Hello,

We build feed units for a large maker of packaging machines. Our supply contract is renewed every year, and our customer accepts a new motor only if it fits the present bracket, pulley and drive unchanged. We need a five-phase hybrid stepper motor with one output shaft, 30,000 a year.

It must make 500 steps a turn, hold 0.82 N·m at 1.4 A a phase and run up to 1,000 rpm, where less torque will do. The belt pulls sideways with up to 60 N, 2 mm from the shaft's end. With the current off, the shaft may turn.

The bracket has a 36 H8 bore, 2 mm deep, and four M4 threads on a 50 mm square. Our fitters drive the screws from the motor's side. The flange is 60 mm square. Behind its mounting face we have 70 mm of depth within the same square, plus 10 mm on one side for the cable outlet, with open space beyond it for the cable itself. The pulley takes an 8 h7 shaft, 24 mm long from the face, with a flat 20 mm long and 7.5 mm across. The motor must weigh less than 1 kg.

The drive is a 24 V constant-current unit with five outputs, for phases joined in a pentagon. The leads are blue, red, orange, green and black, on at least 500 mm of cable, and end in receptacles for 4 mm bullet plugs. A 30 N pull on the cable must not reach an electrical joint. The machines stand indoors, in dry air of up to 40 °C; IP30 and class B insulation are enough.

The maker is a small-motor works. Its coil winder has a 1.2 mm nozzle, and it has no staff to splice coil ends or set air gaps by hand.

Kind regards

# The design

**What the drive and the belt ask**

1. **Teeth.** A five-phase drive moves the rotor a tenth of a tooth pitch per step. 500 steps therefore need 50 rotor teeth, at a pitch of 7.2°.
2. **Force in the gap.** On a 34.9 mm rotor, 0.82 N·m is 0.82 / 0.01745 = 47 N round the rim. At 1,000 rpm the field alternates at 1,000 / 60 × 50 = 833 Hz, so all the iron is laminated.
3. **Belt pull.** The bearing centres lie 7.1 and 46.2 mm behind the mounting face, and the belt pulls 22 mm in front of it. The rear bearing carries 60 × 29.1 / 39.1 = 45 N and the front one 105 N.

**Filling a 60 mm square with iron**

4. **No housing.** The stator stack is itself the middle of the body, clamped between two caps by four M3 × 45 screws. A tube with 2 mm walls would leave 56 mm for the stack, and the iron behind the slots would shrink from 3.4 to 1.4 mm at the flats.
5. **Notched corners.** Behind the 7 mm flange, stack and caps lose 10 × 10 mm at each corner, which leaves 5 mm round each mounting screw's axis. A 7 mm M4 head and its key pass along the whole body.
6. **Length.** Front cap, stack and rear cap take 11 + 31.5 + 17 = 59.5 mm. The rear cap is the deeper one because it holds the wiring.

**A 0.05 mm gap that nobody adjusts**

7. **Centring.** The screws cannot centre the caps: in 3.4 mm holes they have 0.2 mm of play to each side, four times the gap. Each cap instead has a 35.01 mm spigot that presses lightly into the honed stator bore, the surface that forms the gap. Spigot and bearing seat are turned in one setting.
8. **Gap.** Seat play, run-outs and bending add up to 0.011 + 0.012 + 0.005 + 0.002 + 0.003 = 0.033 mm. A gap of 0.03 mm could close; 0.05 mm keeps 0.017 mm. The bore is honed and the rotor ground to hold it.
9. **Bearings.** Two 6000 ball bearings stop on shaft shoulders, so their span does not depend on the sheets. A wave washer behind the rear one pushes the rotor forward with 24 N.
10. **Shim.** The stack may be one sheet, 0.5 mm, too long. The washer gives 24 / 0.6 = 40 N/mm, so that half millimetre would leave only 4 N. A shim of 0.2 to 1.3 mm, picked from gauge readings, holds the preload within 2 N.

**Ten poles that do not line up together**

11. **Spacing.** Each phase has two opposite poles. Equal steps of 36° are exactly five tooth pitches, so all poles would pull at the same place. Steps of 33.12° and 40.32° put each pole three fifths of a pitch on from the last.
12. **Teeth.** Each pole has four teeth, 0.8 mm wide. Its neck is 4.2 mm, more than the 3.2 mm of its teeth together.
13. **Sheet.** M400-50A, 0.5 mm thick, makes the stator from 63 sheets. At 0.35 mm it would lose less at speed but need 90.
14. **Coils.** 48 turns of 0.4 mm wire give 48 × 1.4 = 67 ampere-turns a pole. With four phases on and the copper still cold, the heat is 4 × 1.4² × 1.1 = 8.6 W.

**Two cores and a magnet on one shaft**

15. **Shaft.** Both cores touch it, so magnetic steel would short the magnet between them. Stainless 303 does not. The highest bending stress is at the 8 mm step, 2.8 mm behind the face: 32 × 60 × 24.8 / (π × 7.99³) = 30 MPa.
16. **Collar.** If the cores were pressed against the magnet, the press would load a brittle ring 2 mm thick. A 2.1 mm collar stops both cores and leaves 0.05 mm for glue on each side.
17. **Half a pitch.** One flat clocks both cores. The teeth stand 1.8° from its middle, so the same core turned over stands 3.6° from the other, with no second die.

**Twenty wire ends and one cable**

18. **Board.** Hand splices would mean 20 × 30,000 = 600,000 coil ends a year. The winder wraps each end round a pin in the rear insulator, and a ring-shaped board joins the pins into the pentagon. It lies 2.6 mm over the coil heads.
19. **Cable.** A steel stop is crimped on the jacket. Its wings are 10.5 mm across, behind a 7.5 mm notch, so a pull ends at the cap's wall. The cores lie slack round the hub.

**How the pieces are made**

- Caps: aluminium A380, die-cast with draft and 0.6 mm left on the turned faces, then turned and drilled; the rear one is tapped. In zinc their 0.13 kg would be 0.13 × 6.6 / 2.7 = 0.32 kg, and the motor would come up to the 1 kg limit.
- Sheets: stamped, and locked by half-sheared pegs. End sheets have holes for the pegs and a lead-in on their teeth.
- Shaft: turned, knurled, milled, and ground between centres.
- Insulators: PBT-GF30, moulded as two pieces whose liners stop just short of each other in the slots. They leave the 1.2 mm nozzle a way of about 2 mm.
- Board: FR4, etched and drilled. Cover ring: die-cut PET film, which lines the cap behind the joints.
- Cable bush: moulded NBR.
- Bought: bearings, NdFeB magnet, wire, pins, washer, shim, screws, cord stop, cable, label, tie, marker sleeves and terminals.

**Order of assembly**

1. Stack the stator in the die. Push in the insulators, press in the pins, wind the coils and solder their ends.
2. Fit stop and bush on the cable, and solder the cable to the board. Stake the board and solder its pins. Varnish, hone, paint the outside and oil the bore.
3. Press one core on the shaft, bond the magnet and press on the other core, turned over. Grind, wash, oil and fit the bearings.
4. Put cover ring, shim and washer in the rear cap, then the stator with the bush in its notch.
5. Lower the unmagnetised rotor in, guided by a centre through the rear cap's hole. Fit the front cap and tighten the screws crosswise.
6. Magnetise and test, then fit label and terminals.

The motor is replaced whole. Once magnetised, the rotor would snatch against the bore if the motor were opened.

**Check against the brief**

Two changes named below are not yet in the model: its stator stack and both cores still lack the added sheets, and its rear cap still lacks the disc that closes the hole.

- 500 steps a turn: met, by 50 teeth and five phases.
- 0.82 N·m holding: to be tested. I estimate 0.87 N·m warm at middle tolerances, but 0.80 with the worst gap, stacks and magnet together, which would miss. Before release the stator stack and both cores must get more sheets, for which the depth limit leaves room; how many has to be worked out.
- 1,000 rpm: torque there to be tested.
- 60 N belt pull: met in the shaft. The sharp corner at its step may treble the 30 MPa to 90, and stainless 303 endures about 240 MPa of reversed bending. The air gap is to be tested. The sum above leaves 0.017 mm, but it does not count the bearings' own give under load.
- Mounting and shaft: met. The 36 h8 pilot is 1.5 mm high for a bore 2 mm deep, four 4.5 mm holes stand on the 50 mm square, and the tie screws' heads end 0.5 mm below the face. The shaft is 8 h7 and 24 mm long, its flat 20 mm long and 7.5 mm across.
- 70 mm depth: met, 60 mm with the longest stack.
- 10 mm for the outlet: met, the bush stands out 8.3 mm. The cable bends in the open space beyond.
- Under 1 kg: met, about 0.8 kg as drawn, which leaves 0.2 kg for the added sheets.
- Drive, leads and 500 mm of cable: met, with nearly 600 mm.
- 30 N cable pull: to be tested. A hand estimate of the crimp's grip is 100 N.
- Class B at 40 °C: to be tested. I estimate 68 K of rise, so 108 °C against 130 °C.
- IP30: missed at the back. A 2.5 mm test rod enters the rear cap's 10 mm hole and reaches the shaft's end; before release the motor must get a disc that closes it, stuck in the recess round the hole once the centre that guides the rotor is out.
- Nozzle, and no splicing or gap setting by hand: met, though each motor needs gauging for its shim.
- 30,000 a year: not shown yet. Dies and moulds suit the formed pieces, but the machine time for winding 300,000 coils, honing, grinding and gauging has to be worked out.

One weakness lies outside the brief: a rearward push above 24 N moves the rotor up to 0.4 mm, until the washer is flat.

design.py (build123d, millimetres) builds the pieces and their assembly, and ends with product, the parts list, where each made piece names the folder of its shop programs. Its other words: bodies: what moves as one, the first standing still; joins: how the copies of a body hold; joints: a tree, each at 0 in the pose drawn; flexible: thin and springy; cables: drawn only; order: each copy with the way it comes from, and how far; show: about six seconds of the product at work; set: formed after fitting; in_place: wound, tied or threaded where it sits; yearly: how many are made in a year; spec: the ratings, loads, sizes and flows of such a product; drives: what moves each axis; tools: tool points with their payload. Part 1 of 2:

FILE: design.py
"""Five-phase hybrid stepper motor, 60 mm frame: 500 steps a turn, 0.82 N m at 1.4 A a phase."""

from functools import cache
from itertools import accumulate
from math import atan2, copysign, cos, degrees, hypot, radians, sin, tan

from build123d import *


# The motor's own frame: Z along the shaft from the mounting face, X toward the cable outlet, Y up.

# Frame
FRAME = 60
FLANGE_T, FLANGE_R = 7, 4
LOBE_W, LOBE_R, NOTCH_R = 40, 2.5, 4  # the corners are notched to clear the mounting screws
FRONT_L, REAR_L = 11, 17
SHEET, STACK_L = 0.5, 31.5  # stacked to height, not to a count: up to one sheet longer, never shorter
STATOR_SHEETS = round(STACK_L / SHEET)
STACK_FRONT = -FRONT_L
STACK_REAR = STACK_FRONT - STACK_L
STACK_MID = STACK_FRONT - STACK_L / 2

# Mounting face of the 60 mm stepper frame: four M4 on a 50 mm square, pilot 36 h8
MOUNT_PITCH, MOUNT_D = 50, 4.5
PILOT_D, PILOT_H = 35.98, 1.5
PILOT_RELIEF_W, PILOT_RELIEF = 0.5, 0.15  # an undercut at the pilot's root lets the flange seat flat
RECESS_D, RECESS_DEPTH, SHAFT_HOLE_D = 18, 0.7, 10
POCKET_R, POCKET_W, POCKET_ARC, POCKETS = 14, 3.4, 50, 4

# Tie screws, JIS B 1188 M3 x 45 with captive spring washers: 5 mm of thread in the rear cap
TIE_X, TIE_Y = 33, 52.5
TIE_D, TIE_L, TIE_PITCH, TIE_CLEAR_D = 3, 45, 0.5, 3.4
TIE_HEAD_D, TIE_HEAD_H = 5.5, 2
COUNTERBORE_D, COUNTERBORE_DEPTH = 5.8, 3.2
TAP_DEPTH, TAP_DRILL_D, TAP_DRILL_DEPTH = 7, 2.5, 8.5
LOCK_D, LOCK_BORE, LOCK_T = 5.5, 3.1, 0.7  # drawn flat and clear of the thread, which is rolled behind it

# Die castings
STOCK = 0.6  # left on turned faces
DRAFT_OUT, DRAFT_IN, SHALLOW_DRAFT = 1.2, 2.5, 7.5
CAST_R, EDGE_R = 1, 0.5
CHAMFER = 0.3
FRONT_ROOM_R, FRONT_ROOM_DEPTH, REAR_ROOM_R, REAR_ROOM_DEPTH = 27.4, 7, 28, 14.5  # room for the coil ends
BAY_W, BAY_R, BAY_STEP = 35, 3, 0.1  # a flat-sided bay to each side of that room
HUB_D = 36
SPIGOT_D, SPIGOT_H, SPIGOT_RELIEF = 35.01, 1.7, 0.2  # 35 k6, a light press that centres each cap in the stator's bore
RING_RELIEF_D, RING_RELIEF_DEPTH = 19, 0.7  # clears the bearing's inner ring
REAR_RECESS_D, REAR_RECESS_DEPTH = 27, 5
OUTLET_W, OUTLET_DEPTH = 7.5, 10.5  # the cable's axis lies this far behind the stack

# Magnetic circuit
ROTOR_TEETH, POLE_TEETH = 50, 4
TOOTH_PITCH = 360 / ROTOR_TEETH
# With the bore honed to H6 and the rotor ground to h5, the gap is 0.05 at least. Seat play (0.011), bearing run-out (0.012), rotor run-out (0.005),
# seat to spigot (0.002) and bending (0.003) leave 0.017 of it when all lie one way. A spigot has play only in a bore that is as much wider.
BORE_D, AIR_GAP = 35, 0.05
ROTOR_D = BORE_D - 2 * AIR_GAP
ROTOR_TOOTH_W, ROTOR_TOOTH_H, ROTOR_FLANK = 0.8, 1, 12  # the teeth widen toward their roots, where they carry the most flux
GROOVE_W, GROOVE_DEPTH = 1.4, 0.8  # round floors leave iron at the roots of the stator's teeth and in the necks of the shoes
NARROW, WIDE = 4.6 * TOOTH_PITCH, 5.6 * TOOTH_PITCH  # each pole is 3/5 of a tooth pitch on from the last
POLE_STEPS = [WIDE, NARROW, NARROW, WIDE, NARROW] * 2
POLE_ANGLES = list(accumulate(POLE_STEPS[:-1], initial=NARROW / 2))
SLOT_ANGLES = [angle + step / 2 for angle, step in zip(POLE_ANGLES, POLE_STEPS)]
POLE_W, SHOE_R, SHOE_ARC, SLOT_R, SLOT_CORNER_R = 4.2, 19.3, 24.4, 26.6, 0.6
CORE_L = 12.5  # stacked to height: up to one sheet shorter, never longer
CORE_SHEETS = round(CORE_L / SHEET)
CORE_BORE, CORE_FLAT, CORE_GRIP = 12.5, 5.6, 0.02  # the bore's flat clocks the core; the shaft is this much larger on each side
TOOTH_TURN = TOOTH_PITCH / 4  # from the flat's middle: a core that is turned over stands half a pitch from the other
MAGNET_D, MAGNET_BORE, MAGNET_T, GLUE_T = 32, 14.2, 2, 0.05
COLLAR_D, COLLAR_L = 14, MAGNET_T + 2 * GLUE_T  # the shaft's collar centres the magnet and stops both cores, so the press never loads the magnet
ROTOR_L, ROTOR_CLEAR = 2 * CORE_L + COLLAR_L, 0.4
ROTOR_FRONT = STACK_FRONT - SPIGOT_H - ROTOR_CLEAR
ROTOR_MID = ROTOR_FRONT - ROTOR_L / 2
ROTOR_REAR = ROTOR_FRONT - ROTOR_L  # clears the rear spigot even when thrust presses the wave washer flat
PEG_D, PEG_H, PEG_GRIP = 2, 0.25, 0.02  # half-sheared pegs lock each sheet to the next
STATOR_PEG_X, STATOR_PEG_Y, ROTOR_PEG_R, ROTOR_PEGS = 52, 32, 11, 4

# Bearings 6000 ZZ and their preload
BEARING_BORE, BEARING_D, BEARING_W, INNER_RING_D = 10, 26, 8, 15.1
BALL_D, BALL_CIRCLE_D, BALL_PLAY = 4.76, 18, 0.02
SEAT_D = 26.005  # H6
SHOULDER_D, SHOULDER_L = 12, 2  # the bearings stop on the shaft's shoulders, this far beyond the cores
WAVE_D, WAVE_BORE, WAVE_T, WAVES = 25.6, 21, 0.3, 3
WAVE_GAP, WAVE_PRESS = 0.7, 0.3  # fitted height, and how much higher it stands at each side when free: 24 N
SHIM_D, SHIM_BORE, SHIM_T = 25.8, 19, 0.5  # picked from 0.2 to 1.3 for each motor: it holds the fitted height within 0.05, and the preload within 2 N
FRONT_BEARING = ROTOR_FRONT + SHOULDER_L
REAR_BEARING = ROTOR_REAR - SHOULDER_L - BEARING_W
FRONT_SEAT_FLOOR = FRONT_BEARING + BEARING_W
REAR_SEAT_FLOOR = REAR_BEARING - WAVE_GAP - SHIM_T - STACK_REAR  # from the rear cap's joint face

# Shaft
SHAFT_D, SHAFT_OUT, SHAFT_CHAMFER = 7.99, 24, 0.5  # 8 h7
FLAT_L, FLAT_ACROSS, FLAT_RUNOUT_R, FLAT_TURN = 20, 7.5, 1, 50
CENTRE_D = 2.1  # 60 degree centre holes
JOURNAL_D = 10.005  # 10 k5
CORE_SEAT_D, SEAT_FLAT = CORE_BORE + 2 * CORE_GRIP, CORE_FLAT + CORE_GRIP  # the seat's straight knurl bites into the cores, and is drawn smooth
SHAFT_STEP, SHAFT_REAR, SEAT_LEAD = FRONT_SEAT_FLOOR + 0.3, REAR_BEARING - 0.5, 1.5
RELIEF_W, RELIEF_DEPTH = 1, 0.2  # at each shoulder and at both sides of the collar

# Insulators and coils
LINER_T, LINER_PLAY, LINER_L, LINER_DRAFT = 0.85, 0.1, 15.5, 0.7
RIM_R, RIM_H, CHEEK_R, CHEEK_W, CHEEK_H = 26.9, 4.5, 19.1, 9, 3.6  # the cheeks leave a way for a 1.2 winding nozzle
SADDLE_T, SADDLE_W = 1, 6.5
COIL_R, COIL_H, COIL_T, COIL_BEVEL, WIRE_D = 20.45, 4.4, 2.4, 1.5, 0.4  # 48 turns in six layers, the outer ones shorter; 0.55 ohm
PIN_D, PIN_L, PIN_R, PIN_PITCH, PIN_POINT = 0.6, 7.5, 26, 2.8, 0.2  # two terminal pins behind each pole take the coil's start and finish
PIN_GRIP, PIN_DEPTH, BOSS_R, BOSS_T, BOSS_W = 0.02, 3.6, COIL_R + COIL_H, 2.3, 5.2  # they are pressed to the floor of their holes, in a boss on the rim
WRAP_L, WRAP_PLAY, RISER_R, WIRE_BEND = 1.3, 0.05, 24.6, 0.3  # three turns round the pin, dip-soldered
POST_X, POST_Y, POST_D, POST_RIB, POST_H = 48.6, 28.6, 2.6, 1.2, 6  # the board lies 2.6 over the coil heads; the cable's ends are clipped to 1.5
STUD_D, STUD_HEAD_D, STUD_HEAD_H = 1.5, 2.6, 0.8  # hot-staked over the board

# Connection board, and the film that lines the cap behind its joints and cores
BOARD_R, BOARD_BORE_R, BOARD_T, BOARD_CORNER_R, EAR_R, STUD_HOLE_D = 27.2, 18.75, 1, 1, 2.2, 1.7
BOARD_Z = STACK_REAR - POST_H - BOARD_T
PIN_HOLE_D, LEAD_HOLE_D, LEAD_PAD_R = 0.9, 1, 21.4
LEAD_SLOTS = (8, 2, 7, 1, 6)  # blue, red, orange, green, black: each pad lies over a slot, between two coil heads
COVER_R, COVER_BORE_R, COVER_T = 26.2, 19.9, 0.25
LABEL_L, LABEL_W, LABEL_T = 30, 22, 0.1  # blank, on the outlet's side

# Cable bush and cord stop
BUSH_IN, BUSH_OUT, BUSH_LIP, BUSH_FLANGE_T, BUSH_SQUEEZE = 27.8, 29.8, 1.75, 1.5, 0.4
BUSH_LIP_L, BUSH_GRIP, SLEEVE_D, SLEEVE_TIP_D, SLEEVE_L = 6.4, 0.8, 8, 6.5, 7
STOP_BORE, STOP_T, STOP_L, STOP_SPAN, STOP_GRIP = 4, 0.5, 4.5, 10.5, 0.2  # crimped into the jacket; its wings are wider than the notch, so a pull ends at the cap's wall
STOP_D, STOP_AT = STOP_BORE + 2 * STOP_T, BUSH_IN - BUSH_FLANGE_T
JACKET_TAIL = 2.5  # the jacket runs on past the stop
SLACK_R, SLACK_SPREAD, LANDING = 4.2, 1.5, 40  # the cores turn aside, lie one over another round the hub, and come down to their pads at this slope

# Cable and its fittings
CABLE_D, CORE_D, CORE_LAY_R, CORE_TWIST, FILLER_D = 4.5, 1.3, 1.1, 270, 2
MARKER_D, MARKER_BORE, MARKER_L = 3.5, 2.5, 12.5
HOOD_D, HOOD_L, NECK_D, NECK_L, HOOD_WALL = 6, 14.5, 4.4, 12, 0.5
BULLET_D, SOCKET_WALL, SOCKET_L = 4, 0.35, 11  # takes a 4 mm bullet plug
CRIMP_AT, CRIMP_L, CRIMP_D = 3, 7, 1.1  # the barrel, as closed on its core
STRAP_W, STRAP_T, STRAP_HEAD = 2.5, 1, 4.5
BUNDLE = [(0, -2.5), (2.5, 1.3), (-2.5, 1.3)]  # the three strands in the tie


def polar(radius, angle):
    return radius * cos(radians(angle)), radius * sin(radians(angle))


def from_axis(vertex):
    return round(hypot(vertex.X, vertex.Y), 3)


def grid(width, height):
    return [(sx * width / 2, sy * height / 2) for sx, sy in ((1, 1), (-1, 1), (-1, -1), (1, -1))]


BASE = (Align.CENTER, Align.CENTER, Align.MIN)
TOP = (Align.CENTER, Align.CENTER, Align.MAX)
OUTWARD = (Align.MIN, Align.CENTER)
PARTING = Plane.XY.offset(STOCK)
POLES = [Rot(0, 0, angle) for angle in POLE_ANGLES]
MOUNT_HOLES, TIE_HOLES = grid(MOUNT_PITCH, MOUNT_PITCH), grid(TIE_X, TIE_Y)
STATOR_PEG_PLACES = grid(STATOR_PEG_X, STATOR_PEG_Y)
ROTOR_PEG_PLACES = [polar(ROTOR_PEG_R, 360 * k / ROTOR_PEGS) for k in range(ROTOR_PEGS)]
POSTS = grid(POST_X, POST_Y)
PINS = [(PIN_R, -PIN_PITCH / 2), (PIN_R, PIN_PITCH / 2)]  # start, finish
LEAD_ANGLES = [(SLOT_ANGLES[slot] + 180) % 360 - 180 for slot in LEAD_SLOTS]
LEAD_PADS = [polar(LEAD_PAD_R, angle) for angle in LEAD_ANGLES]


# Outlines that several pieces share

@cache
def body_outline():
    """The notched square of the stack and both caps."""
    with BuildSketch() as outline:
        Rectangle(FRAME, LOBE_W)
        Rectangle(LOBE_W, FRAME)
        fillet(outline.vertices().group_by(from_axis)[0], NOTCH_R)
        fillet(outline.vertices().group_by(from_axis)[-1], LOBE_R)
    return outline.sketch


@cache
def coil_room(radius, depth):
    """The cast hollow round a cap's hub, from the raw joint face down to -depth."""
    with BuildPart() as room:
        with BuildSketch(PARTING) as mouth:
            Circle(radius)
            RectangleRounded(2 * (radius + BAY_STEP), BAY_W, BAY_R)
            fillet(mouth.vertices().group_by(from_axis)[0], BAY_R)
        extrude(amount=-depth - STOCK)
        draft(room.faces().filter_by(Plane.XY, reverse=True), PARTING, -DRAFT_IN)
        with Locations((0, 0, STOCK)):
            Cone(HUB_D / 2 + (depth + STOCK) * tan(radians(DRAFT_IN)), HUB_D / 2, depth + STOCK, align=TOP, mode=Mode.SUBTRACT)
        fillet(room.edges().group_by(Axis.Z)[0], CAST_R)
    return room.part


@cache
def cored(diameter, depth, corner=0):
    """A core pin with draft: diameter at z = 0, its tip at -depth."""
    with BuildPart() as pin:
        Cone(diameter / 2 - depth * tan(radians(DRAFT_IN)), diameter / 2, depth, align=TOP)
        if corner:
            fillet(pin.edges().sort_by(Axis.Z)[0], corner)
    return pin.part


@cache
def raw_hub_bore(seat_depth):
    """The cored bearing seat, from the raw top of the spigot; seat_depth is measured from the joint face."""
    top = SPIGOT_H + STOCK
    with BuildPart() as bore:
        with Locations((0, 0, top)):
            add(cored(SEAT_D - STOCK, top + seat_depth - STOCK, CAST_R))
            add(cored(RING_RELIEF_D + 2 * (top + seat_depth) * tan(radians(DRAFT_IN)), top + seat_depth + RING_RELIEF_DEPTH, CHAMFER))
    return bore.part


@cache
def hub_turning(seat_depth):
    """What the lathe takes off a cap's inner side: joint face, spigot and bearing seat."""
    spigot, seat, top = SPIGOT_D / 2, SEAT_D / 2, SPIGOT_H + STOCK
    with BuildPart() as chips:
        with BuildSketch(Plane.XZ):
            Polygon((0, -seat_depth), (seat, -seat_depth), (seat, SPIGOT_H - CHAMFER), (seat + CHAMFER, SPIGOT_H),
                    (spigot - CHAMFER, SPIGOT_H), (spigot, SPIGOT_H - CHAMFER), (spigot, -SPIGOT_RELIEF), (SHOE_R, -SPIGOT_RELIEF),
                    (SHOE_R, 0), (FRAME, 0), (FRAME, top), (0, top), align=None)
        revolve(axis=Axis.Z)
    return chips.part


FRONT_JOINT = Pos(0, 0, STACK_FRONT) * Rot(180, 0, 0)  # the front cap's inner side
FRONT_SEAT_DEPTH, REAR_SEAT_DEPTH = FRONT_SEAT_FLOOR - STACK_FRONT, -REAR_SEAT_FLOOR


# Caps

@cache
def front_casting():
    """The front cap as it leaves the die, which parts at the raw mounting face."""
    with BuildPart() as cap:
        with BuildSketch(PARTING):
            RectangleRounded(FRAME, FRAME, FLANGE_R)
        extrude(amount=-FLANGE_T - STOCK)
        with BuildSketch(PARTING):
            add(body_outline())
        extrude(amount=-FRONT_L - 2 * STOCK)
        draft(cap.faces().filter_by(Plane.XY, reverse=True), PARTING, -DRAFT_OUT)
        with Locations(PARTING):
            Cone(PILOT_D / 2 + STOCK, PILOT_D / 2 + STOCK - PILOT_H * tan(radians(SHALLOW_DRAFT)), PILOT_H, align=BASE)
        with BuildSketch(Plane.XY.offset(PILOT_H - RECESS_DEPTH)):
            Circle(RECESS_D / 2)
            for k in range(POCKETS):
                with BuildLine(mode=Mode.PRIVATE) as line:
                    CenterArc((0, 0), POCKET_R, (k + 0.5) * 360 / POCKETS - POCKET_ARC / 2, POCKET_ARC)
                SlotArc(line.edge(), POCKET_W)
        extrude(amount=RECESS_DEPTH + STOCK, taper=-SHALLOW_DRAFT, mode=Mode.SUBTRACT)
        with Locations(FRONT_JOINT):
            add(coil_room(FRONT_ROOM_R, FRONT_ROOM_DEPTH), mode=Mode.SUBTRACT)
            with Locations((0, 0, STOCK)):
                Cone(HUB_D / 2, HUB_D / 2 - SPIGOT_H * tan(radians(SHALLOW_DRAFT)), SPIGOT_H, align=BASE)
            add(raw_hub_bore(FRONT_SEAT_DEPTH), mode=Mode.SUBTRACT)
        with Locations((0, 0, PILOT_H - RECESS_DEPTH)):
            add(cored(SHAFT_HOLE_D, FLANGE_T), mode=Mode.SUBTRACT)
        with Locations(*[(x, y, STOCK) for x, y in TIE_HOLES]):
            add(cored(COUNTERBORE_D - STOCK, COUNTERBORE_DEPTH), mode=Mode.SUBTRACT)
        with Locations(*[(x, y, STOCK) for x, y in MOUNT_HOLES]):
            add(cored(MOUNT_D - STOCK, FLANGE_T + STOCK), mode=Mode.SUBTRACT)
    return cap.part


PILOT_PROFILE = [  # radius and z, from the pilot's end to the mounting face
    (PILOT_D / 2 - CHAMFER, PILOT_H), (PILOT_D / 2, PILOT_H - CHAMFER), (PILOT_D / 2, PILOT_RELIEF_W), (PILOT_D / 2 - PILOT_RELIEF, 0)]


def make_front_cap():
    top = PILOT_H + STOCK
    with BuildPart() as cap:
        add(front_casting())
        with BuildSketch(Plane.XZ):  # mounting face and pilot
            Polygon((0, PILOT_H), *PILOT_PROFILE, (FRAME, 0), (FRAME, top), (0, top), align=None)
        revolve(axis=Axis.Z, mode=Mode.SUBTRACT)
        chamfer(cap.faces().filter_by(Plane.XY).sort_by_distance((FRAME / 2, 0, 0))[0].outer_wire().edges(), CHAMFER)
        with Locations(FRONT_JOINT):
            add(hub_turning(FRONT_SEAT_DEPTH), mode=Mode.SUBTRACT)
        with Locations(*MOUNT_HOLES):
            Hole(MOUNT_D / 2)
        with Locations(*TIE_HOLES):
            CounterBoreHole(TIE_CLEAR_D / 2, COUNTERBORE_D / 2, COUNTERBORE_DEPTH)
    return cap.part


@cache
def outlet_notch():
    """The U in the rear cap's wall that takes the cable bush, as seen along the cable."""
    flare = (OUTLET_DEPTH + STOCK) * tan(radians(DRAFT_IN))
    with BuildSketch() as notch:
        with BuildLine():
            Polyline((-OUTLET_W / 2, -OUTLET_DEPTH), (-OUTLET_W / 2 - flare, STOCK), (OUTLET_W / 2 + flare, STOCK), (OUTLET_W / 2, -OUTLET_DEPTH))
            TangentArc((OUTLET_W / 2, -OUTLET_DEPTH), (-OUTLET_W / 2, -OUTLET_DEPTH), tangent=(-flare, -OUTLET_DEPTH - STOCK))
        make_face()
    return notch.sketch


@cache
def rear_outside():
    with BuildPart() as cap:
        with BuildSketch(PARTING):
            add(body_outline())
        extrude(amount=-REAR_L - STOCK)
        draft(cap.faces().filter_by(Plane.XY, reverse=True), PARTING, -DRAFT_OUT)
        fillet(cap.edges().group_by(Axis.Z)[0], EDGE_R)
    return cap.part


@cache
def rear_casting():
    """The rear cap as it leaves the die, which parts at the raw joint face."""
    with BuildPart() as cap:
        add(rear_outside())
        add(coil_room(REAR_ROOM_R, REAR_ROOM_DEPTH), mode=Mode.SUBTRACT)
        with Locations(PARTING):
            Cone(HUB_D / 2, HUB_D / 2 - SPIGOT_H * tan(radians(SHALLOW_DRAFT)), SPIGOT_H, align=BASE)
        add(raw_hub_bore(REAR_SEAT_DEPTH), mode=Mode.SUBTRACT)
        with Locations(Pos(0, 0, -REAR_L) * Rot(180, 0, 0)):
            add(cored(REAR_RECESS_D, REAR_RECESS_DEPTH, CAST_R), mode=Mode.SUBTRACT)
        with Locations((0, 0, REAR_SEAT_FLOOR - RING_RELIEF_DEPTH)):
            add(cored(SHAFT_HOLE_D, REAR_RECESS_DEPTH), mode=Mode.SUBTRACT)
        with BuildSketch(Plane.YZ.offset(SLOT_R)):
            add(outlet_notch())
        extrude(amount=FRAME / 2 - SLOT_R, mode=Mode.SUBTRACT)
    return cap.part


def make_rear_cap():
    point = TAP_DRILL_D / 2 / tan(radians(70))
    with BuildPart() as cap:
        add(rear_casting())
        add(hub_turning(REAR_SEAT_DEPTH), mode=Mode.SUBTRACT)
        with Locations(*TIE_HOLES):
            CounterSinkHole(TIE_D / 2, TIE_D / 2 + CHAMFER, TAP_DEPTH, counter_sink_angle=90)
            Cylinder(TAP_DRILL_D / 2, TAP_DRILL_DEPTH, align=TOP, mode=Mode.SUBTRACT)
            with Locations((0, 0, -TAP_DRILL_DEPTH)):
                Cone(0, TAP_DRILL_D / 2, point, align=TOP, mode=Mode.SUBTRACT)
    return cap.part


# Laminations

@cache
def stator_opening(bore=BORE_D):
    """The bore with its teeth, and the ten winding slots."""
    with BuildSketch() as opening:
        Circle(SLOT_R)
        shoe = SHOE_R * tan(radians(SHOE_ARC / 2))
        with Locations(*POLES):
            Rectangle(FRAME / 2, POLE_W, align=OUTWARD, mode=Mode.SUBTRACT)
            Polygon((0, 0), (SHOE_R, -shoe), (SHOE_R, shoe), align=None, mode=Mode.SUBTRACT)
        Circle(bore / 2)
        fillet(opening.vertices().group_by(from_axis)[-1], SLOT_CORNER_R)
        with Locations(*POLES):
            with PolarLocations(BORE_D / 2 + GROOVE_DEPTH - GROOVE_W, POLE_TEETH - 1, -TOOTH_PITCH, 2 * TOOTH_PITCH, endpoint=True):
                SlotOverall(2 * GROOVE_W, GROOVE_W)
    return opening.sketch


@cache
def stator_blank():
    with BuildSketch() as blank:
        add(body_outline())
        add(stator_opening(), mode=Mode.SUBTRACT)
        with Locations(*TIE_HOLES):
            Circle(TIE_CLEAR_D / 2, mode=Mode.SUBTRACT)
    return blank.sketch


@cache
def rotor_bore():
    with BuildSketch() as bore:
        Circle(CORE_BORE / 2)
        with Locations((0, CORE_FLAT)):
            Rectangle(CORE_BORE, CORE_BORE, align=(Align.CENTER, Align.MIN), mode=Mode.SUBTRACT)
    return bore.sketch


@cache
def rotor_blank(outside=ROTOR_D):
    height = 3 * ROTOR_TOOTH_H
    with BuildSketch() as blank:
        Circle(ROTOR_D / 2 - ROTOR_TOOTH_H)
        with PolarLocations(ROTOR_D / 2, ROTOR_TEETH, 90 + TOOTH_TURN):
            Trapezoid(ROTOR_TOOTH_W + height * tan(radians(ROTOR_FLANK)), height, 90 - ROTOR_FLANK, rotation=-90)
        Circle(outside / 2, mode=Mode.INTERSECT)
        add(rotor_bore(), mode=Mode.SUBTRACT)
    return blank.sketch


def lamination(blank, places):
    with BuildPart() as sheet:
        extrude(blank, amount=SHEET)
        with Locations(*places):
            Cylinder(PEG_D / 2, PEG_H, align=BASE, mode=Mode.SUBTRACT)
            with Locations((0, 0, SHEET)):
                Cylinder((PEG_D + PEG_GRIP) / 2, PEG_H, align=BASE)
    return sheet.part


def end_lamination(blank, places, bevel):
    """The last sheet of a stack: it has holes in place of pegs, so that its face is flat, and its teeth carry the lead-in."""
    with BuildPart() as sheet:
        extrude(blank, amount=SHEET)
        with Locations(*places):
            Cylinder(PEG_D / 2, SHEET, align=BASE, mode=Mode.SUBTRACT)
        with BuildSketch(Plane.XZ):
            Polygon(*bevel, align=None)
        revolve(axis=Axis.Z, mode=Mode.SUBTRACT)
    return sheet.part


def lead_in(radius, way):
    """The section of a chamfer on the tips of teeth whose metal lies outward (1) or inward (-1) of this radius."""
    tip = radius - way * CHAMFER / 2
    return [(tip, SHEET - 1.5 * CHAMFER), (radius + way * CHAMFER, SHEET), (tip, SHEET)]


def make_stator_lamination():
    return lamination(stator_blank(), STATOR_PEG_PLACES)


def make_stator_end_lamination():
    return end_lamination(stator_blank(), STATOR_PEG_PLACES, lead_in(BORE_D / 2, 1))


def make_rotor_lamination():
    return lamination(rotor_blank(), ROTOR_PEG_PLACES)


def make_rotor_end_lamination():
    return end_lamination(rotor_blank(), ROTOR_PEG_PLACES, lead_in(ROTOR_D / 2, -1))


# Rotor

def core_seat(shoulder, way):
    """From a journal over its shoulder and the core's lead-in to the collar; way is +1 at the front."""
    collar = ROTOR_MID + way * COLLAR_L / 2
    return [(JOURNAL_D / 2, shoulder), (SHOULDER_D / 2, shoulder), (CORE_SEAT_D / 2, shoulder - way * SEAT_LEAD), (CORE_SEAT_D / 2, collar), (COLLAR_D / 2, collar)]


REAR_SHOULDER = REAR_BEARING + BEARING_W
SHAFT_FRONT_PROFILE = [  # radius and z, from each end to the collar
    (SHAFT_D / 2 - SHAFT_CHAMFER, SHAFT_OUT), (SHAFT_D / 2, SHAFT_OUT - SHAFT_CHAMFER), (SHAFT_D / 2, SHAFT_STEP),
    (JOURNAL_D / 2 - CHAMFER, SHAFT_STEP), (JOURNAL_D / 2, SHAFT_STEP - CHAMFER), *core_seat(FRONT_BEARING, 1)]
SHAFT_REAR_PROFILE = [(JOURNAL_D / 2 - SHAFT_CHAMFER, SHAFT_REAR), (JOURNAL_D / 2, SHAFT_REAR + SHAFT_CHAMFER), *core_seat(REAR_SHOULDER, -1)]
FRONT_RELIEFS = [(JOURNAL_D / 2, FRONT_BEARING), (CORE_SEAT_D / 2, ROTOR_MID + COLLAR_L / 2)]  # the corners that are undercut
REAR_RELIEFS = [(JOURNAL_D / 2, REAR_SHOULDER), (CORE_SEAT_D / 2, ROTOR_MID - COLLAR_L / 2)]
CENTRE_DEPTH = CENTRE_D / 2 / tan(radians(30))


def make_shaft():
    with BuildPart() as shaft:
        with BuildSketch(Plane.XZ):
            Polygon((0, SHAFT_OUT - CENTRE_DEPTH), (CENTRE_D / 2, SHAFT_OUT), *SHAFT_FRONT_PROFILE, *SHAFT_REAR_PROFILE[::-1],
                    (CENTRE_D / 2, SHAFT_REAR), (0, SHAFT_REAR + CENTRE_DEPTH), align=None)
            for corners, side in ((FRONT_RELIEFS, Align.MIN), (REAR_RELIEFS, Align.MAX)):
                with Locations(*corners):
                    Rectangle(2 * RELIEF_DEPTH, RELIEF_W, align=(Align.CENTER, side), mode=Mode.SUBTRACT)
        revolve(axis=Axis.Z)
        with BuildSketch(Plane.YZ):
            with Locations((FLAT_ACROSS - SHAFT_D / 2, SHAFT_OUT - FLAT_L - FLAT_RUNOUT_R)):  # the output flat runs out in the cutter's corner radius
                RectangleRounded(SHAFT_D, 2 * FLAT_L, FLAT_RUNOUT_R, align=(Align.MIN, Align.MIN))
            with Locations((SEAT_FLAT, ROTOR_MID)):  # one flat clocks both cores
                Rectangle(SHAFT_D, FRONT_BEARING - REAR_SHOULDER, align=OUTWARD)
        extrude(amount=SHAFT_D, both=True, mode=Mode.SUBTRACT)
    return shaft.part


def ring(outside, bore, height, edge=0):
    with BuildPart() as part:
        with BuildSketch():
            Circle(outside / 2)
            Circle(bore / 2, mode=Mode.SUBTRACT)
        extrude(amount=height)
        if edge:
            chamfer(part.edges().filter_by(GeomType.CIRCLE), edge)
    return part.part


def make_magnet():
    return ring(MAGNET_D, MAGNET_BORE, MAGNET_T, 0.2)


def make_shim():
    return ring(SHIM_D, SHIM_BORE, SHIM_T)


def make_bearing_inner_ring():
    with BuildPart() as inner:
        add(ring(INNER_RING_D, BEARING_BORE, BEARING_W, CHAMFER))
        with Locations((0, 0, BEARING_W / 2)):  # raceway
            Torus(BALL_CIRCLE_D / 2, BALL_D / 2 + BALL_PLAY, mode=Mode.SUBTRACT)
    return inner.part


def make_bearing_outer_ring():
    with BuildPart() as outer:  # one body with its balls and shields
        add(ring(BEARING_D, INNER_RING_D + 0.2, BEARING_W))
        chamfer(outer.edges().filter_by(GeomType.CIRCLE).group_by(SortBy.RADIUS)[-1], CHAMFER)
        with Locations((0, 0, 0), (0, 0, BEARING_W)):
            Cylinder(BEARING_D / 2 - 2, 2 * CHAMFER, mode=Mode.SUBTRACT)
        with Locations((0, 0, BEARING_W / 2)):  # the balls' track
            Torus(BALL_CIRCLE_D / 2, BALL_D / 2)
    return outer.part


def make_wave_washer():
    """At its free height, about its middle plane."""
    rise, steps = (WAVE_GAP - WAVE_T) / 2 + WAVE_PRESS, 12
    with BuildPart() as wave:
        for k in range(steps + 1):
            with BuildSketch(Plane.XZ.rotated((0, 0, 360 / WAVES * k / steps))):
                with Locations(((WAVE_D + WAVE_BORE) / 4, rise * sin(radians(360 * k / steps)))):
                    Rectangle((WAVE_D - WAVE_BORE) / 2, WAVE_T)
        loft()
    with BuildPart() as washer:
        with PolarLocations(0, WAVES):
            add(wave.part)
    return washer.part


# Windings

@cache
def liner_plugs():
    """The outsides of the ten slot liners, which reach from the stack's face to its middle."""
    with BuildPart() as plugs:
        with BuildSketch():
            Circle(SLOT_R - LINER_PLAY)
            Polygon(*[polar((SHOE_R + LINER_PLAY) / cos(radians(step / 2)), angle) for angle, step in zip(SLOT_ANGLES, POLE_STEPS)], align=None, mode=Mode.SUBTRACT)
            with Locations(*POLES):
                Rectangle(FRAME / 2, POLE_W + 2 * LINER_PLAY, align=OUTWARD, mode=Mode.SUBTRACT)
            fillet(vertices().group_by(from_axis)[-1], LINER_T)
        extrude(amount=-LINER_L, taper=LINER_DRAFT)
    return plugs.part


@cache
def winding_room(bottom, poles):
    """The room for the wire, from the rim's top down to bottom: round the poles, or clear across them."""
    wall = LINER_PLAY + LINER_T
    with BuildPart() as room:
        with BuildSketch(Plane.XY.offset(bottom)):
            Circle(SLOT_R - wall)
            with Locations(*POLES):
                with Locations((CHEEK_R, 0)):
                    Rectangle(SHOE_R + wall - CHEEK_R, CHEEK_W, align=OUTWARD, mode=Mode.SUBTRACT)
                    if poles:
                        Rectangle(FRAME / 2, POLE_W + 2 * wall, align=OUTWARD, mode=Mode.SUBTRACT)
        extrude(amount=RIM_H - bottom)
        draft(room.faces().filter_by(Plane.XY, reverse=True), Plane.XY, -LINER_DRAFT)
    return room.part


@cache
def make_front_insulator():
    """Stands on the stack's face at z = 0: a rim, and for each pole a saddle, a cheek and the slot liners."""
    with BuildPart() as insulator:
        Cone(RIM_R, RIM_R - RIM_H * tan(radians(2 * LINER_DRAFT)), RIM_H, align=BASE)
        add(winding_room(0, poles=False), mode=Mode.SUBTRACT)
        for pole in POLES:
            with BuildSketch(Plane(pole * Plane.YZ.offset(SHOE_R).location)):
                SlotOverall(SADDLE_W, 2 * SADDLE_T)
                Rectangle(SADDLE_W, SADDLE_T, align=(Align.CENTER, Align.MAX), mode=Mode.SUBTRACT)
        extrude(amount=SLOT_R - SHOE_R - LINER_T / 2)
        add(liner_plugs())
        add(winding_room(-LINER_L, poles=True), mode=Mode.SUBTRACT)
        with Locations((0, 0, CHEEK_H)):  # the cheeks stay clear of the board's solder joints
            Cylinder(RISER_R, RIM_H, align=BASE, mode=Mode.SUBTRACT)
    return insulator.part


@cache
def rear_insulator_body():
    """The same, with a boss for the two terminal pins of each coil, and four posts for the board."""
    reach = hypot(*POSTS[0]) - SLOT_R
    with BuildPart() as insulator:
        add(make_front_insulator())
        with BuildSketch():
            with Locations(*POLES):
                with Locations((BOSS_R, 0)):
                    RectangleRounded(BOSS_T, BOSS_W, EDGE_R, align=OUTWARD)
            with Locations(*[Pos(x, y) * Rot(0, 0, degrees(atan2(y, x))) for x, y in POSTS]):
                Rectangle(reach, POST_RIB, align=(Align.MAX, Align.CENTER))
        extrude(amount=RIM_H, taper=LINER_DRAFT)
        with Locations(*POSTS):
            Cone(POST_D / 2, POST_D / 2 - POST_H * tan(radians(LINER_DRAFT)), POST_H, align=BASE)
        with Locations(*POLES):
            with Locations(*[(x, y, RIM_H) for x, y in PINS]):
                Cylinder((PIN_D - PIN_GRIP) / 2, PIN_DEPTH, align=TOP, mode=Mode.SUBTRACT)
    return insulator.part


def rear_insulator_blank():
    """As moulded: the studs are straight, and find the board before the terminal pins do."""
    proud = STUD_HEAD_H * (STUD_HEAD_D / STUD_D) ** 2
    with BuildPart() as insulator:
        add(rear_insulator_body())
        with Locations(*[(x, y, POST_H) for x, y in POSTS]):
            Cylinder(STUD_D / 2, BOARD_T + proud, align=BASE)
        chamfer(insulator.edges().group_by(Axis.Z)[-1], CHAMFER)
    return insulator.part


def make_rear_insulator():
    """With its studs staked over the board."""
    with BuildPart() as insulator:
        add(rear_insulator_body())
        with Locations(*[(x, y, POST_H) for x, y in POSTS]):
            Cylinder(STUD_D / 2, BOARD_T, align=BASE)
            with Locations((0, 0, BOARD_T)):
                Cylinder(STUD_HEAD_D / 2, STUD_HEAD_H, align=BASE)
        fillet(insulator.edges().group_by(Axis.Z)[-1], CHAMFER)
    return insulator.part


def make_terminal_pin():
    with BuildPart() as pin:
        Cylinder(PIN_D / 2, PIN_L, align=TOP)
        chamfer(pin.edges().filter_by(GeomType.CIRCLE), PIN_POINT)
    return pin.part


def make_coil():
    """Wound in place round the pole on +X, about the stack's middle; its start and its finish are wrapped round their terminal pins."""
    length = STACK_L + 2 * SADDLE_T
    head, boss = -(length + COIL_T) / 2, -STACK_L / 2 - RIM_H
    wrap, level = (PIN_D + WRAP_PLAY) / 2, boss - (WIRE_D + WRAP_PLAY) / 2
    with BuildPart() as coil:
        with BuildSketch(Plane.YZ.offset(COIL_R)):  # the turns are drawn as one body
            RectangleRounded(SADDLE_W + 2 * COIL_T, length + 2 * COIL_T, SADDLE_T + COIL_T)
            RectangleRounded(SADDLE_W, length, SADDLE_T, mode=Mode.SUBTRACT)
        extrude(amount=COIL_H)
        chamfer(coil.faces().sort_by(Axis.X)[0].outer_wire().edges(), COIL_BEVEL)
        chamfer(coil.faces().sort_by(Axis.X)[-1].outer_wire().edges(), WIRE_D)
        for x, y in PINS:
            with BuildLine() as way:
                FilletPolyline((RISER_R, y, head), (RISER_R, y, level), (x - wrap - WIRE_D / 2, y, level), radius=WIRE_BEND)
            with BuildSketch(Plane.XY.offset(head)):
                with Locations((RISER_R, y)):
                    Circle(WIRE_D / 2)
            sweep(path=way.wire())
        with BuildSketch(Plane.XY.offset(boss)):
            with Locations(*PINS):
                Circle(wrap + WIRE_D)
                Circle(wrap, mode=Mode.SUBTRACT)
        extrude(amount=-WRAP_L)
    return coil.part


@cache
def board_outline():
    with BuildSketch() as outline:
        Circle(BOARD_R)
        with Locations(*POSTS):
            Circle(EAR_R)
        fillet(outline.vertices().group_by(from_axis)[0], BOARD_CORNER_R)
        Circle(BOARD_BORE_R, mode=Mode.SUBTRACT)
    return outline.sketch


def make_connection_board():
    with BuildPart() as board:
        with BuildSketch():
            add(board_outline())
            with Locations(*POSTS):
                Circle(STUD_HOLE_D / 2, mode=Mode.SUBTRACT)
            with Locations(*LEAD_PADS):
                Circle(LEAD_HOLE_D / 2, mode=Mode.SUBTRACT)
            with Locations(*POLES):
                with Locations(*PINS):
                    Circle(PIN_HOLE_D / 2, mode=Mode.SUBTRACT)
        extrude(amount=BOARD_T)
    return board.part


def make_cover_ring():
    return ring(2 * COVER_R, 2 * COVER_BORE_R, COVER_T)


STOP = Plane((STOP_AT, 0, -OUTLET_DEPTH), x_dir=(0, 1, 0), z_dir=(1, 0, 0)).location  # the bush's inner face, in the rear cap's frame


def make_cable_bush():
    """In the rear cap's frame. It is tight on the cable and the cord stop, its lips hold the wall, and the stack presses it into the notch."""
    with BuildPart() as bush:
        with BuildSketch(Plane.YZ.offset(BUSH_IN)):
            add(outlet_notch())
            with Locations((0, BUSH_SQUEEZE)):
                Rectangle(FRAME, STOCK, align=(Align.CENTER, Align.MIN), mode=Mode.SUBTRACT)
        extrude(amount=BUSH_OUT - BUSH_IN)
        with BuildSketch(Plane.YZ.offset(BUSH_OUT)):
            RectangleRounded(OUTLET_W + 2 * BUSH_LIP, OUTLET_DEPTH + OUTLET_W / 2 + BUSH_LIP, BUSH_LIP, align=(Align.CENTER, Align.MAX))
        extrude(amount=BUSH_FLANGE_T)
        with BuildSketch(Plane.YZ.offset(BUSH_IN)):
            with Locations((0, -OUTLET_DEPTH)):
                RectangleRounded(OUTLET_W + 2 * BUSH_LIP, BUSH_LIP_L, BUSH_LIP)
        extrude(amount=-BUSH_FLANGE_T)
        with Locations(Plane((BUSH_OUT + BUSH_FLANGE_T, 0, -OUTLET_DEPTH), z_dir=(1, 0, 0))):
            Cone(SLEEVE_D / 2, SLEEVE_TIP_D / 2, SLEEVE_L, align=BASE)
            Cylinder((CABLE_D - BUSH_GRIP) / 2, FRAME, mode=Mode.SUBTRACT)
        with Locations(STOP):
            Cylinder((STOP_D - STOP_GRIP) / 2, STOP_L, align=BASE, mode=Mode.SUBTRACT)
    return bush.part


# Small bought parts

def make_cord_stop():
    """As closed on the jacket: a barrel that lies in the bush, and two wings behind it."""
    with BuildPart() as stop:
        with BuildSketch():
            SlotOverall(STOP_SPAN, STOP_D)
        extrude(amount=-STOP_T)
        Cylinder(STOP_D / 2, STOP_L, align=BASE)
        chamfer(stop.edges().sort_by(Axis.Z)[-1], CHAMFER)
        Hole(STOP_BORE / 2)
    return stop.part


def make_tie_screw():
    with BuildPart() as screw:
        Cylinder(TIE_HEAD_D / 2, TIE_HEAD_H, align=BASE)
        fillet(screw.edges().sort_by(Axis.Z)[-1], TIE_HEAD_H / 2)
        Cylinder(TIE_D / 2, TIE_L, align=TOP)
        chamfer(screw.edges().sort_by(Axis.Z)[0], CHAMFER)
        with BuildSketch(Plane.XY.offset(TIE_HEAD_H)):  # cross recess
            Rectangle(TIE_D, TIE_D / 4)
            Rectangle(TIE_D / 4, TIE_D)
        extrude(amount=-TIE_HEAD_H / 2, mode=Mode.SUBTRACT)
    return screw.part


def make_lock_washer():
    with BuildPart() as washer:
        add(ring(LOCK_D, LOCK_BORE, LOCK_T))
        Box(LOCK_D, 0.3, LOCK_T, align=(Align.MIN, Align.CENTER, Align.MIN), mode=Mode.SUBTRACT)
    return washer.part


def make_rating_label():
    with BuildPart() as label:
        with BuildSketch():
            RectangleRounded(LABEL_W, LABEL_L, 1.5)
        extrude(amount=LABEL_T)
    return label.part


def make_terminal_cover():
    with BuildPart() as cover:
        with BuildSketch(Plane.XZ):
            neck, hood, length = NECK_D / 2, HOOD_D / 2, NECK_L + HOOD_L
            Polygon((neck - HOOD_WALL, 0), (neck, 0), (neck, NECK_L - 1), (hood, NECK_L), (hood, length), (hood - HOOD_WALL, length),
                    (hood - HOOD_WALL, NECK_L + HOOD_WALL), (neck - HOOD_WALL, NECK_L - HOOD_WALL), align=None)
        revolve(axis=Axis.Z)
    return cover.part


def make_bullet_receptacle():
    """In its cover's frame: a crimp barrel, a web and a slit socket."""
    barrel, socket, mouth = NECK_D / 2 - HOOD_WALL, BULLET_D / 2 + SOCKET_WALL, NECK_L + 1 + SOCKET_L
    with BuildPart() as receptacle:
        with BuildSketch(Plane.XZ):
            Polygon((CRIMP_D / 2, CRIMP_AT), (barrel, CRIMP_AT), (barrel, NECK_L - HOOD_WALL), (socket, NECK_L + 1), (socket, mouth), (BULLET_D / 2, mouth),
                    (BULLET_D / 2, NECK_L + 1), (CRIMP_D / 2, CRIMP_AT + CRIMP_L), align=None)
        revolve(axis=Axis.Z)
        with Locations((0, 0, mouth)):
            Box(HOOD_D, SOCKET_WALL, SOCKET_L, align=(Align.MIN, Align.CENTER, Align.MAX), mode=Mode.SUBTRACT)
    return receptacle.part


def make_marker_sleeve():
    return ring(MARKER_D, MARKER_BORE, MARKER_L)


def make_cable_tie():
    with BuildPart() as tie:
        with BuildSketch():
            offset(Polygon(*BUNDLE, align=None, mode=Mode.PRIVATE), CABLE_D / 2 + STRAP_T, mode=Mode.ADD)
            offset(Polygon(*BUNDLE, align=None, mode=Mode.PRIVATE), CABLE_D / 2, mode=Mode.SUBTRACT)
        extrude(amount=STRAP_W / 2, both=True)
        with Locations((BUNDLE[1][0] + (CABLE_D + STRAP_T + STRAP_HEAD) / 2, 0)):
            Box(STRAP_HEAD, STRAP_HEAD, STRAP_HEAD)
        fillet(tie.edges().filter_by(GeomType.LINE).filter_by(lambda e: abs(e.length - STRAP_HEAD) < 1e-3).group_by(Axis.X)[-1], 0.5)
    return tie.part



MOTOR = Plane(origin=(0, 0, FRAME / 2), x_dir=(0, 1, 0), z_dir=(1, 0, 0)).location
TURNED = MOTOR * Rot(0, 0, FLAT_TURN)
REAR_CAP = MOTOR * Pos(0, 0, STACK_REAR)
STRAP = Plane(origin=(-109, -51, 8.5), x_dir=(3, 4, 0), z_dir=(4, -3, 0))
CORES = [TURNED * Pos(0, 0, ROTOR_MID) * Rot(0, over, 0) * Pos(0, 0, COLLAR_L / 2) for over in (180, 0)]  # alike; the rear one is turned over


def on_motor(x, y, z):
    return (MOTOR * Pos(x, y, z)).position


def toward(start, end):
    return Plane(origin=start, z_dir=Vector(end) - Vector(start))


# Each core of the cable: its colour, its angle at the jacket's end, a point on its way, its marker sleeve and its terminal.
LEADS = [
    ("blue", 252, (-92, -60.5, 7), toward((-81.5, -62.5, 3.5), (-68.5, -60.5, 3)), toward((-66.5, -59.5, 3), (-44.5, -44.5, 3))),
    ("red", 36, (-93.5, -66, 5.5), toward((-78, -70.5, 2.5), (-65, -69.5, 3)), toward((-62.5, -68, 3), (-39.5, -52.5, 3))),
    ("orange", 180, (-91, -61, 10), toward((-77.5, -62.5, 9), (-66, -60.5, 11)), toward((-64, -59.5, 11), (-44.5, -41, 10.5))),
    ("green", 324, (-91.5, -64, 8.5), toward((-80, -66, 6), (-67, -65, 7)), toward((-61.5, -62.5, 8), (-37.5, -49, 9.5))),
    ("black", 108, (-94, -60, 13), toward((-85, -62.5, 14), (-72, -65.5, 13.5)), toward((-62, -67, 13), (-36.5, -57.5, 10))),
]
STRANDS = [STRAP.from_local_coords(place) for place in BUNDLE]
JACKET_START = on_motor(STOP_AT - JACKET_TAIL, 0, STACK_REAR - OUTLET_DEPTH)
JACKET = [Vector(point) for point in (
    JACKET_START, JACKET_START + (0, 7, 0), JACKET_START + (0, 14, 0), (-53.8, 45, 29), (-56.5, 51.5, 26.5), (-62.5, 57, 21.5), (-71.5, 58, 16.5),
    (-82.5, 52.5, 12.5), (-91.5, 41.5, 10.5), (-102, 26, 9.5), (-115, 11.5, 9), (-127, 0.5, 8), (-134.5, -13, 7.5), (-132.5, -28.5, 7), (-122, -40.5, 4.5),
    STRANDS[0], (-100, -56, 4), (-86, -58, 2.5), (-75.5, -56.5, 2.5), (-64.5, -50.5, 2.5), (-57.5, -40.5, 2.5), (-57.5, -29, 2.5), (-64, -17.5, 3.5),
    (-72, -6.5, 8.5), (-84, 1, 15), (-99.5, 1, 19), (-111, -5.5, 18), (-118.5, -14.5, 15.5), (-121.5, -26.5, 12.5), (-117.5, -38.5, 10.5),
    STRANDS[1], (-99, -53.5, 8.5), (-88.5, -55, 6.5), (-77, -52, 5), (-68, -45.5, 3), (-63.5, -35, 2.5), (-64.5, -26, 2.5), (-71.5, -15, 3),
    (-79.5, -2.5, 6.5), (-93, 5, 9.5), (-107, 4.5, 12), (-119.5, -2, 13.5), (-129, -11.5, 13.5), (-132.5, -23, 12.5), (-130, -33, 11.5), (-120.5, -45.5, 11.5),
    STRANDS[2], (-104.5, -57, 10.5))]
FILLERS = [[JACKET[-1], Vector(tip)] for tip in ((-101.5, -61.5, 10.5), (-98, -57, 12))]


def headings(points):
    """The cable's direction at each point, from the one before to the one after."""
    steps = [(b - a).normalized() for a, b in zip(points, points[1:])]
    return [(a + b).normalized() for a, b in zip(steps[:1] + steps, steps + steps[-1:])]


def cable(diameter, finish, points, directions):
    return {"d": diameter, "finish": finish, "through": [["stator", list(p), list(h)] for p, h in zip(points, directions)]}


def slack(lay, pad):
    """A core's points and directions inside the rear cap, from its pad round the hub to where it turns into the jacket."""
    side = copysign(1, pad)
    high, across = polar(CORE_LAY_R, lay - CORE_TWIST)
    level = STACK_REAR - OUTLET_DEPTH + SLACK_SPREAD * high
    centre = Vector(STOP_AT - JACKET_TAIL, across + side * SLACK_R)
    passed = sorted((angle for angle in LEAD_ANGLES if 0 < angle / pad < 1), key=abs, reverse=True)
    places = [(LEAD_PAD_R, pad, BOARD_Z, LANDING), *[(LEAD_PAD_R, angle, level, 0) for angle in passed],
              (centre.length - SLACK_R, degrees(atan2(centre.Y, centre.X)), level, 0)]
    return ([on_motor(*polar(radius, angle), z) for radius, angle, z, _ in places],
            [on_motor(*polar(cos(radians(slope)), angle - side * 90), -sin(radians(slope))) - MOTOR.position for _, angle, _, slope in places])


def core(colour, lay, middle, marker, terminal, pad):
    """From its hole in the board along the jacket and through its marker sleeve into its terminal's crimp."""
    sections = [Plane(point, x_dir=heading.cross(Vector(0, 0, 1)), z_dir=-heading) for point, heading in zip(JACKET, headings(JACKET))]
    inside = [section.from_local_coords(polar(CORE_LAY_R, lay + CORE_TWIST * (k / len(sections) - 1))) for k, section in enumerate(sections)]
    points = [*inside, Vector(middle), marker.origin, marker.offset(MARKER_L / 2).origin, marker.offset(MARKER_L).origin,
              terminal.offset(CRIMP_AT).origin, terminal.offset(CRIMP_AT + CRIMP_L).origin]
    loop, turns = slack(lay, pad)
    return cable(CORE_D, f"{colour} plastic", loop + points, turns + headings(points))

if __name__ == "__main__":
    stator_sheet, rotor_sheet, rotor_end = make_stator_lamination(), make_rotor_lamination(), make_rotor_end_lamination()
    inner_ring, outer_ring, terminal_pin, coil = make_bearing_inner_ring(), make_bearing_outer_ring(), make_terminal_pin(), make_coil()
    screw, lock_washer = make_tie_screw(), make_lock_washer()
    marker_sleeve, cover, receptacle = make_marker_sleeve(), make_terminal_cover(), make_bullet_receptacle()
    assembly = Compound(children=[
        MOTOR * make_front_cap(),  # Front cap-1
        REAR_CAP * make_rear_cap(),  # Rear cap-1
        *[REAR_CAP * Pos(0, 0, k * SHEET) * stator_sheet for k in range(STATOR_SHEETS - 1)],  # Stator lamination
        MOTOR * Pos(0, 0, STACK_FRONT - SHEET) * make_stator_end_lamination(),  # Stator end lamination-1
        MOTOR * Pos(0, 0, STACK_FRONT) * make_front_insulator(),  # Front insulator-1
        REAR_CAP * Rot(180, 0, 0) * make_rear_insulator(),  # Rear insulator-1
        *[REAR_CAP * pole * Pos(x, y, PIN_DEPTH - RIM_H) * terminal_pin for pole in POLES for x, y in PINS],  # Terminal pin
        *[MOTOR * Pos(0, 0, STACK_MID) * pole * coil for pole in POLES],  # Coil
        MOTOR * Pos(0, 0, BOARD_Z) * make_connection_board(),  # Connection board-1
        REAR_CAP * Pos(0, 0, -REAR_ROOM_DEPTH) * make_cover_ring(),  # Cover ring-1
        REAR_CAP * make_cable_bush(),  # Cable bush-1
        REAR_CAP * STOP * make_cord_stop(),  # Cord stop-1
        TURNED * make_shaft(),  # Shaft-1
        *[place * Pos(0, 0, k * SHEET) * rotor_sheet for place in CORES for k in range(CORE_SHEETS - 1)],  # Rotor lamination
        *[place * Pos(0, 0, CORE_L - SHEET) * rotor_end for place in CORES],  # Rotor end lamination
        TURNED * Pos(0, 0, ROTOR_MID - MAGNET_T / 2) * make_magnet(),  # Magnet-1
        *[TURNED * Pos(0, 0, z) * inner_ring for z in (FRONT_BEARING, REAR_BEARING)],  # Bearing inner ring
        *[MOTOR * Pos(0, 0, z) * outer_ring for z in (FRONT_BEARING, REAR_BEARING)],  # Bearing outer ring
        MOTOR * Pos(0, 0, REAR_BEARING - WAVE_GAP / 2) * make_wave_washer(),  # Wave washer-1
        REAR_CAP * Pos(0, 0, REAR_SEAT_FLOOR) * make_shim(),  # Shim-1
        *[MOTOR * Pos(x, y, -COUNTERBORE_DEPTH) * lock_washer for x, y in TIE_HOLES],  # Lock washer
        *[MOTOR * Pos(x, y, LOCK_T - COUNTERBORE_DEPTH) * screw for x, y in TIE_HOLES],  # Tie screw
        MOTOR * Pos(FRAME / 2, 0, STACK_MID) * Rot(0, 90, 0) * make_rating_label(),  # Rating label-1
        *[marker.location * marker_sleeve for *_, marker, _ in LEADS],  # Marker sleeve
        *[terminal.location * cover for *_, terminal in LEADS],  # Terminal cover
        *[terminal.location * receptacle for *_, terminal in LEADS],  # Bullet receptacle
        STRAP.location * make_cable_tie(),  # Cable tie-1
    ])


def copies(piece, count):
    return [f"{piece}-{k + 1}" for k in range(count)]


def stacked(sheets, way):
    return [{"put": sheets[:1]}, *[{"put": [sheet], "from": way, "travel": 2} for sheet in sheets[1:]]]


FORWARD, BACKWARD, OUTLET = [1, 0, 0], [-1, 0, 0], [0, 1, 0]
STATOR_STACK = copies("Stator lamination", STATOR_SHEETS - 1) + ["Stator end lamination-1"]
ROTOR_SHEETS = copies("Rotor lamination", 2 * (CORE_SHEETS - 1))
REAR_CORE = ROTOR_SHEETS[:CORE_SHEETS - 1] + ["Rotor end lamination-1"]
FRONT_CORE = ROTOR_SHEETS[CORE_SHEETS - 1:] + ["Rotor end lamination-2"]
COILS = copies("Coil", len(POLES))
TERMINAL_PINS = copies("Terminal pin", len(POLES) * len(PINS))
SPIGOT_SHEETS, RELIEF_SHEETS = round((SPIGOT_H - CHAMFER) / SHEET), round(RELIEF_W / SHEET)
SCREWS = list(zip(copies("Tie screw", len(TIE_HOLES)), copies("Lock washer", len(TIE_HOLES))))
TERMINALS = list(zip(copies("Bullet receptacle", len(LEADS)), copies("Terminal cover", len(LEADS))))
SCREW = f"cross-recessed pan head screw with captive spring washer JIS B 1188 M{TIE_D} x {TIE_L}"
RECEPTACLE = "insulated crimp terminal, bullet receptacle 4 mm, 10 A"

product = {
    "name": "Five-phase hybrid stepper motor, 60 mm frame",
    "yearly": 30000,
    "pieces": {
        "Front cap": {"folder": "front_cap", "material": "aluminium A380", "finish": "aluminium"},
        "Rear cap": {"folder": "rear_cap", "material": "aluminium A380", "finish": "aluminium",
                     "threads": [{"male": False, "d": TIE_D, "pitch": TIE_PITCH, "from": [x, y, 0], "to": [x, y, -TAP_DEPTH]} for x, y in TIE_HOLES]},
        # Loose sheets are only stamped. The stator is honed and coated as a stack, and both cores are ground and coated on their shaft
        "Stator lamination": {"folder": "stator_lamination", "material": "electrical steel M400-50A", "finish": "black paint"},
        "Stator end lamination": {"folder": "stator_end_lamination", "material": "electrical steel M400-50A", "finish": "black paint"},
        "Rotor lamination": {"folder": "rotor_lamination", "material": "electrical steel M400-50A", "finish": "steel"},
        "Rotor end lamination": {"folder": "rotor_end_lamination", "material": "electrical steel M400-50A", "finish": "steel"},
        "Shaft": {"folder": "shaft", "material": "stainless steel 303", "finish": "stainless steel"},
        "Front insulator": {"folder": "front_insulator", "material": "PBT-GF30 V0", "finish": "white plastic"},
        "Rear insulator": {"folder": "rear_insulator", "material": "PBT-GF30 V0", "finish": "white plastic", "set": True},
        "Connection board": {"folder": "connection_board", "material": "FR4", "finish": "green plastic"},
        "Cover ring": {"folder": "cover_ring", "material": "PET", "finish": "white plastic"},
        "Cable bush": {"folder": "cable_bush", "material": "rubber NBR", "finish": "black rubber"},
        # Only the wire is bought; the coils are wound here, on the poles, and varnished
        "Coil": {"bought": "enamelled copper winding wire 0.4 mm, class B, 4.1 m: 48 turns, 0.55 ohm, 1.4 A", "material": "copper", "finish": "copper", "grams": 4.7},
        "Terminal pin": {"bought": "solder pin for coil formers 0.6 x 7.5, tinned, knurled foot, 3 A", "material": "phosphor bronze", "finish": "tin", "grams": 0.02},
        "Cord stop": {"bought": "crimp-on cord stop with wings, for 4.5 mm round cable", "material": "steel DC01", "finish": "zinc steel", "grams": 0.4},
        "Magnet": {"bought": "NdFeB ring magnet N35SH 32 x 14.2 x 2, nickel plated, axially oriented, unmagnetised", "material": "NdFeB", "finish": "nickel", "grams": 9.7},
        "Bearing inner ring": {"bought": "BEARING 6000"},
        "Bearing outer ring": {"bought": "BEARING 6000"},
        "Wave washer": {"bought": "wave spring washer 21 x 25.6 x 0.3 for a 6000 bearing, three waves, 1.3 high", "material": "spring steel", "finish": "blackened steel", "grams": 0.4, "flexible": True},
        "Shim": {"bought": "shim ring DIN 988 19 x 26 x 0.5, one of a set from 0.2 to 1.3", "material": "spring steel", "finish": "steel", "grams": 0.9},
        "Tie screw": {"bought": SCREW, "material": "bolt steel 23MnB4", "finish": "zinc steel", "grams": 2.3,
                      "threads": [{"male": True, "d": TIE_D, "pitch": TIE_PITCH, "from": [0, 0, 0], "to": [0, 0, -TIE_L]}]},
        "Lock washer": {"bought": SCREW, "material": "spring steel", "finish": "zinc steel", "grams": 0.1},
        "Rating label": {"bought": "self-adhesive polyester label 30 x 22", "material": "PET", "finish": "silver plastic", "grams": 0.1},
        "Bullet receptacle": {"bought": RECEPTACLE, "material": "brass C260", "finish": "tin", "grams": 0.7},
        "Terminal cover": {"bought": RECEPTACLE, "material": "PVC", "finish": "#e4e8e4 plastic", "grams": 0.3},
        "Marker sleeve": {"bought": "wire marker sleeve, PVC tube 2.5 bore, cut to 12.5", "material": "PVC", "finish": "white plastic", "grams": 0.1},
        "Cable tie": {"bought": "cable tie 2.5 x 100, cut off", "material": "PA6", "finish": "black plastic", "grams": 0.2},
    },
    "bodies": {
        "stator": ["Rear cap-1"],
        "rotor": ["Shaft-1", *REAR_CORE, *FRONT_CORE, "Magnet-1", *copies("Bearing inner ring", 2)],
    },
    "joins": [
        # Each peg is 0.02 tight in the next sheet; the strip's program has one diameter for peg and pit
        *[[a, b, "press"] for stack in (STATOR_STACK, REAR_CORE, FRONT_CORE) for a, b in zip(stack, stack[1:])],
        *[[sheet, "Shaft-1", "press"] for stack in (REAR_CORE, FRONT_CORE) for sheet in stack[RELIEF_SHEETS:]],  # the others lie over the collar's reliefs
        ["Magnet-1", REAR_CORE[0], "glue"], ["Magnet-1", FRONT_CORE[0], "glue"],
        *[["Rear cap-1", sheet, "press"] for sheet in STATOR_STACK[:SPIGOT_SHEETS]],
        *[["Front cap-1", sheet, "press"] for sheet in STATOR_STACK[-SPIGOT_SHEETS:-1]],
        *[[inner, "Shaft-1", "press"] for inner in copies("Bearing inner ring", 2)],
        *[[name, insulator, "tie"] for name in COILS for insulator in ("Front insulator-1", "Rear insulator-1")],
        *[[pin, "Rear insulator-1", "press"] for pin in TERMINAL_PINS],
        *[[COILS[k // len(PINS)], pin, "solder"] for k, pin in enumerate(TERMINAL_PINS)],
        *[[pin, "Connection board-1", "solder"] for pin in TERMINAL_PINS],
        ["Rear insulator-1", "Connection board-1", "stake"],
        ["Cord stop-1", "Cable bush-1", "press"],
        ["Cover ring-1", "Rear cap-1", "glue"],
        ["Rating label-1", STATOR_STACK[STATOR_SHEETS // 2], "glue"],
    ],
    "joints": [{"name": "shaft", "type": "hinge", "on": "stator", "moves": "rotor", "at": [0, 0, FRAME / 2], "axis": FORWARD}],
    "drives": [{"joint": "shaft", "by": [STATOR_STACK[STATOR_SHEETS // 4], REAR_CORE[CORE_SHEETS // 2]], "rated": 0.82, "peak": 0.82, "speed": 6000, "brake": False}],
    "tools": [{"on": "Shaft-1", "at": [SHAFT_OUT, 0, FRAME / 2], "payload_kg": 6}],  # the 60 N side load of a pulley or pinion
    # Supply: one rail, from the machine's five-phase constant-current driver, 24 V DC chopped to 1.4 A a phase, 2.8 A a lead at most.
    # It reaches the motor by the five bullet receptacles, the five AWG 22 cores of the cable and the board's pads J1.1 to J1.5,
    # and each coil by its two terminal pins.
    # Phases, each of two opposite coils in series (1.1 ohm), in a pentagon: blue - coils 1, 6 - black - coils 7, 2 - green - coils 3, 8
    # - orange - coils 9, 4 - red - coils 5, 10 - blue. All coils are wound the same way. Round the pentagon the leads are high and low
    # by turns, but for one pair; each step changes one lead of that pair, and turns the shaft 0.72 degrees.
    # There is no brake, encoder, sensor or fan; the current limit, the fuse and the stop circuit are the machine's.
    "cables": [
        cable(CABLE_D, "black rubber", JACKET, headings(JACKET)),
        *[core(*lead, pad) for lead, pad in zip(LEADS, LEAD_ANGLES)],
        *[cable(FILLER_D, "#d8d4c8 plastic", way, headings(way)) for way in FILLERS],
    ],
    "order": [
        {"group": "stator stack", "steps": stacked(STATOR_STACK, FORWARD)},  # in the die, to height
        {"group": "cable end", "steps": [
            {"put": ["Cord stop-1"]},  # crimped on the jacket
            {"put": ["Cable bush-1"], "from": OUTLET, "travel": 10}]},  # along the cable
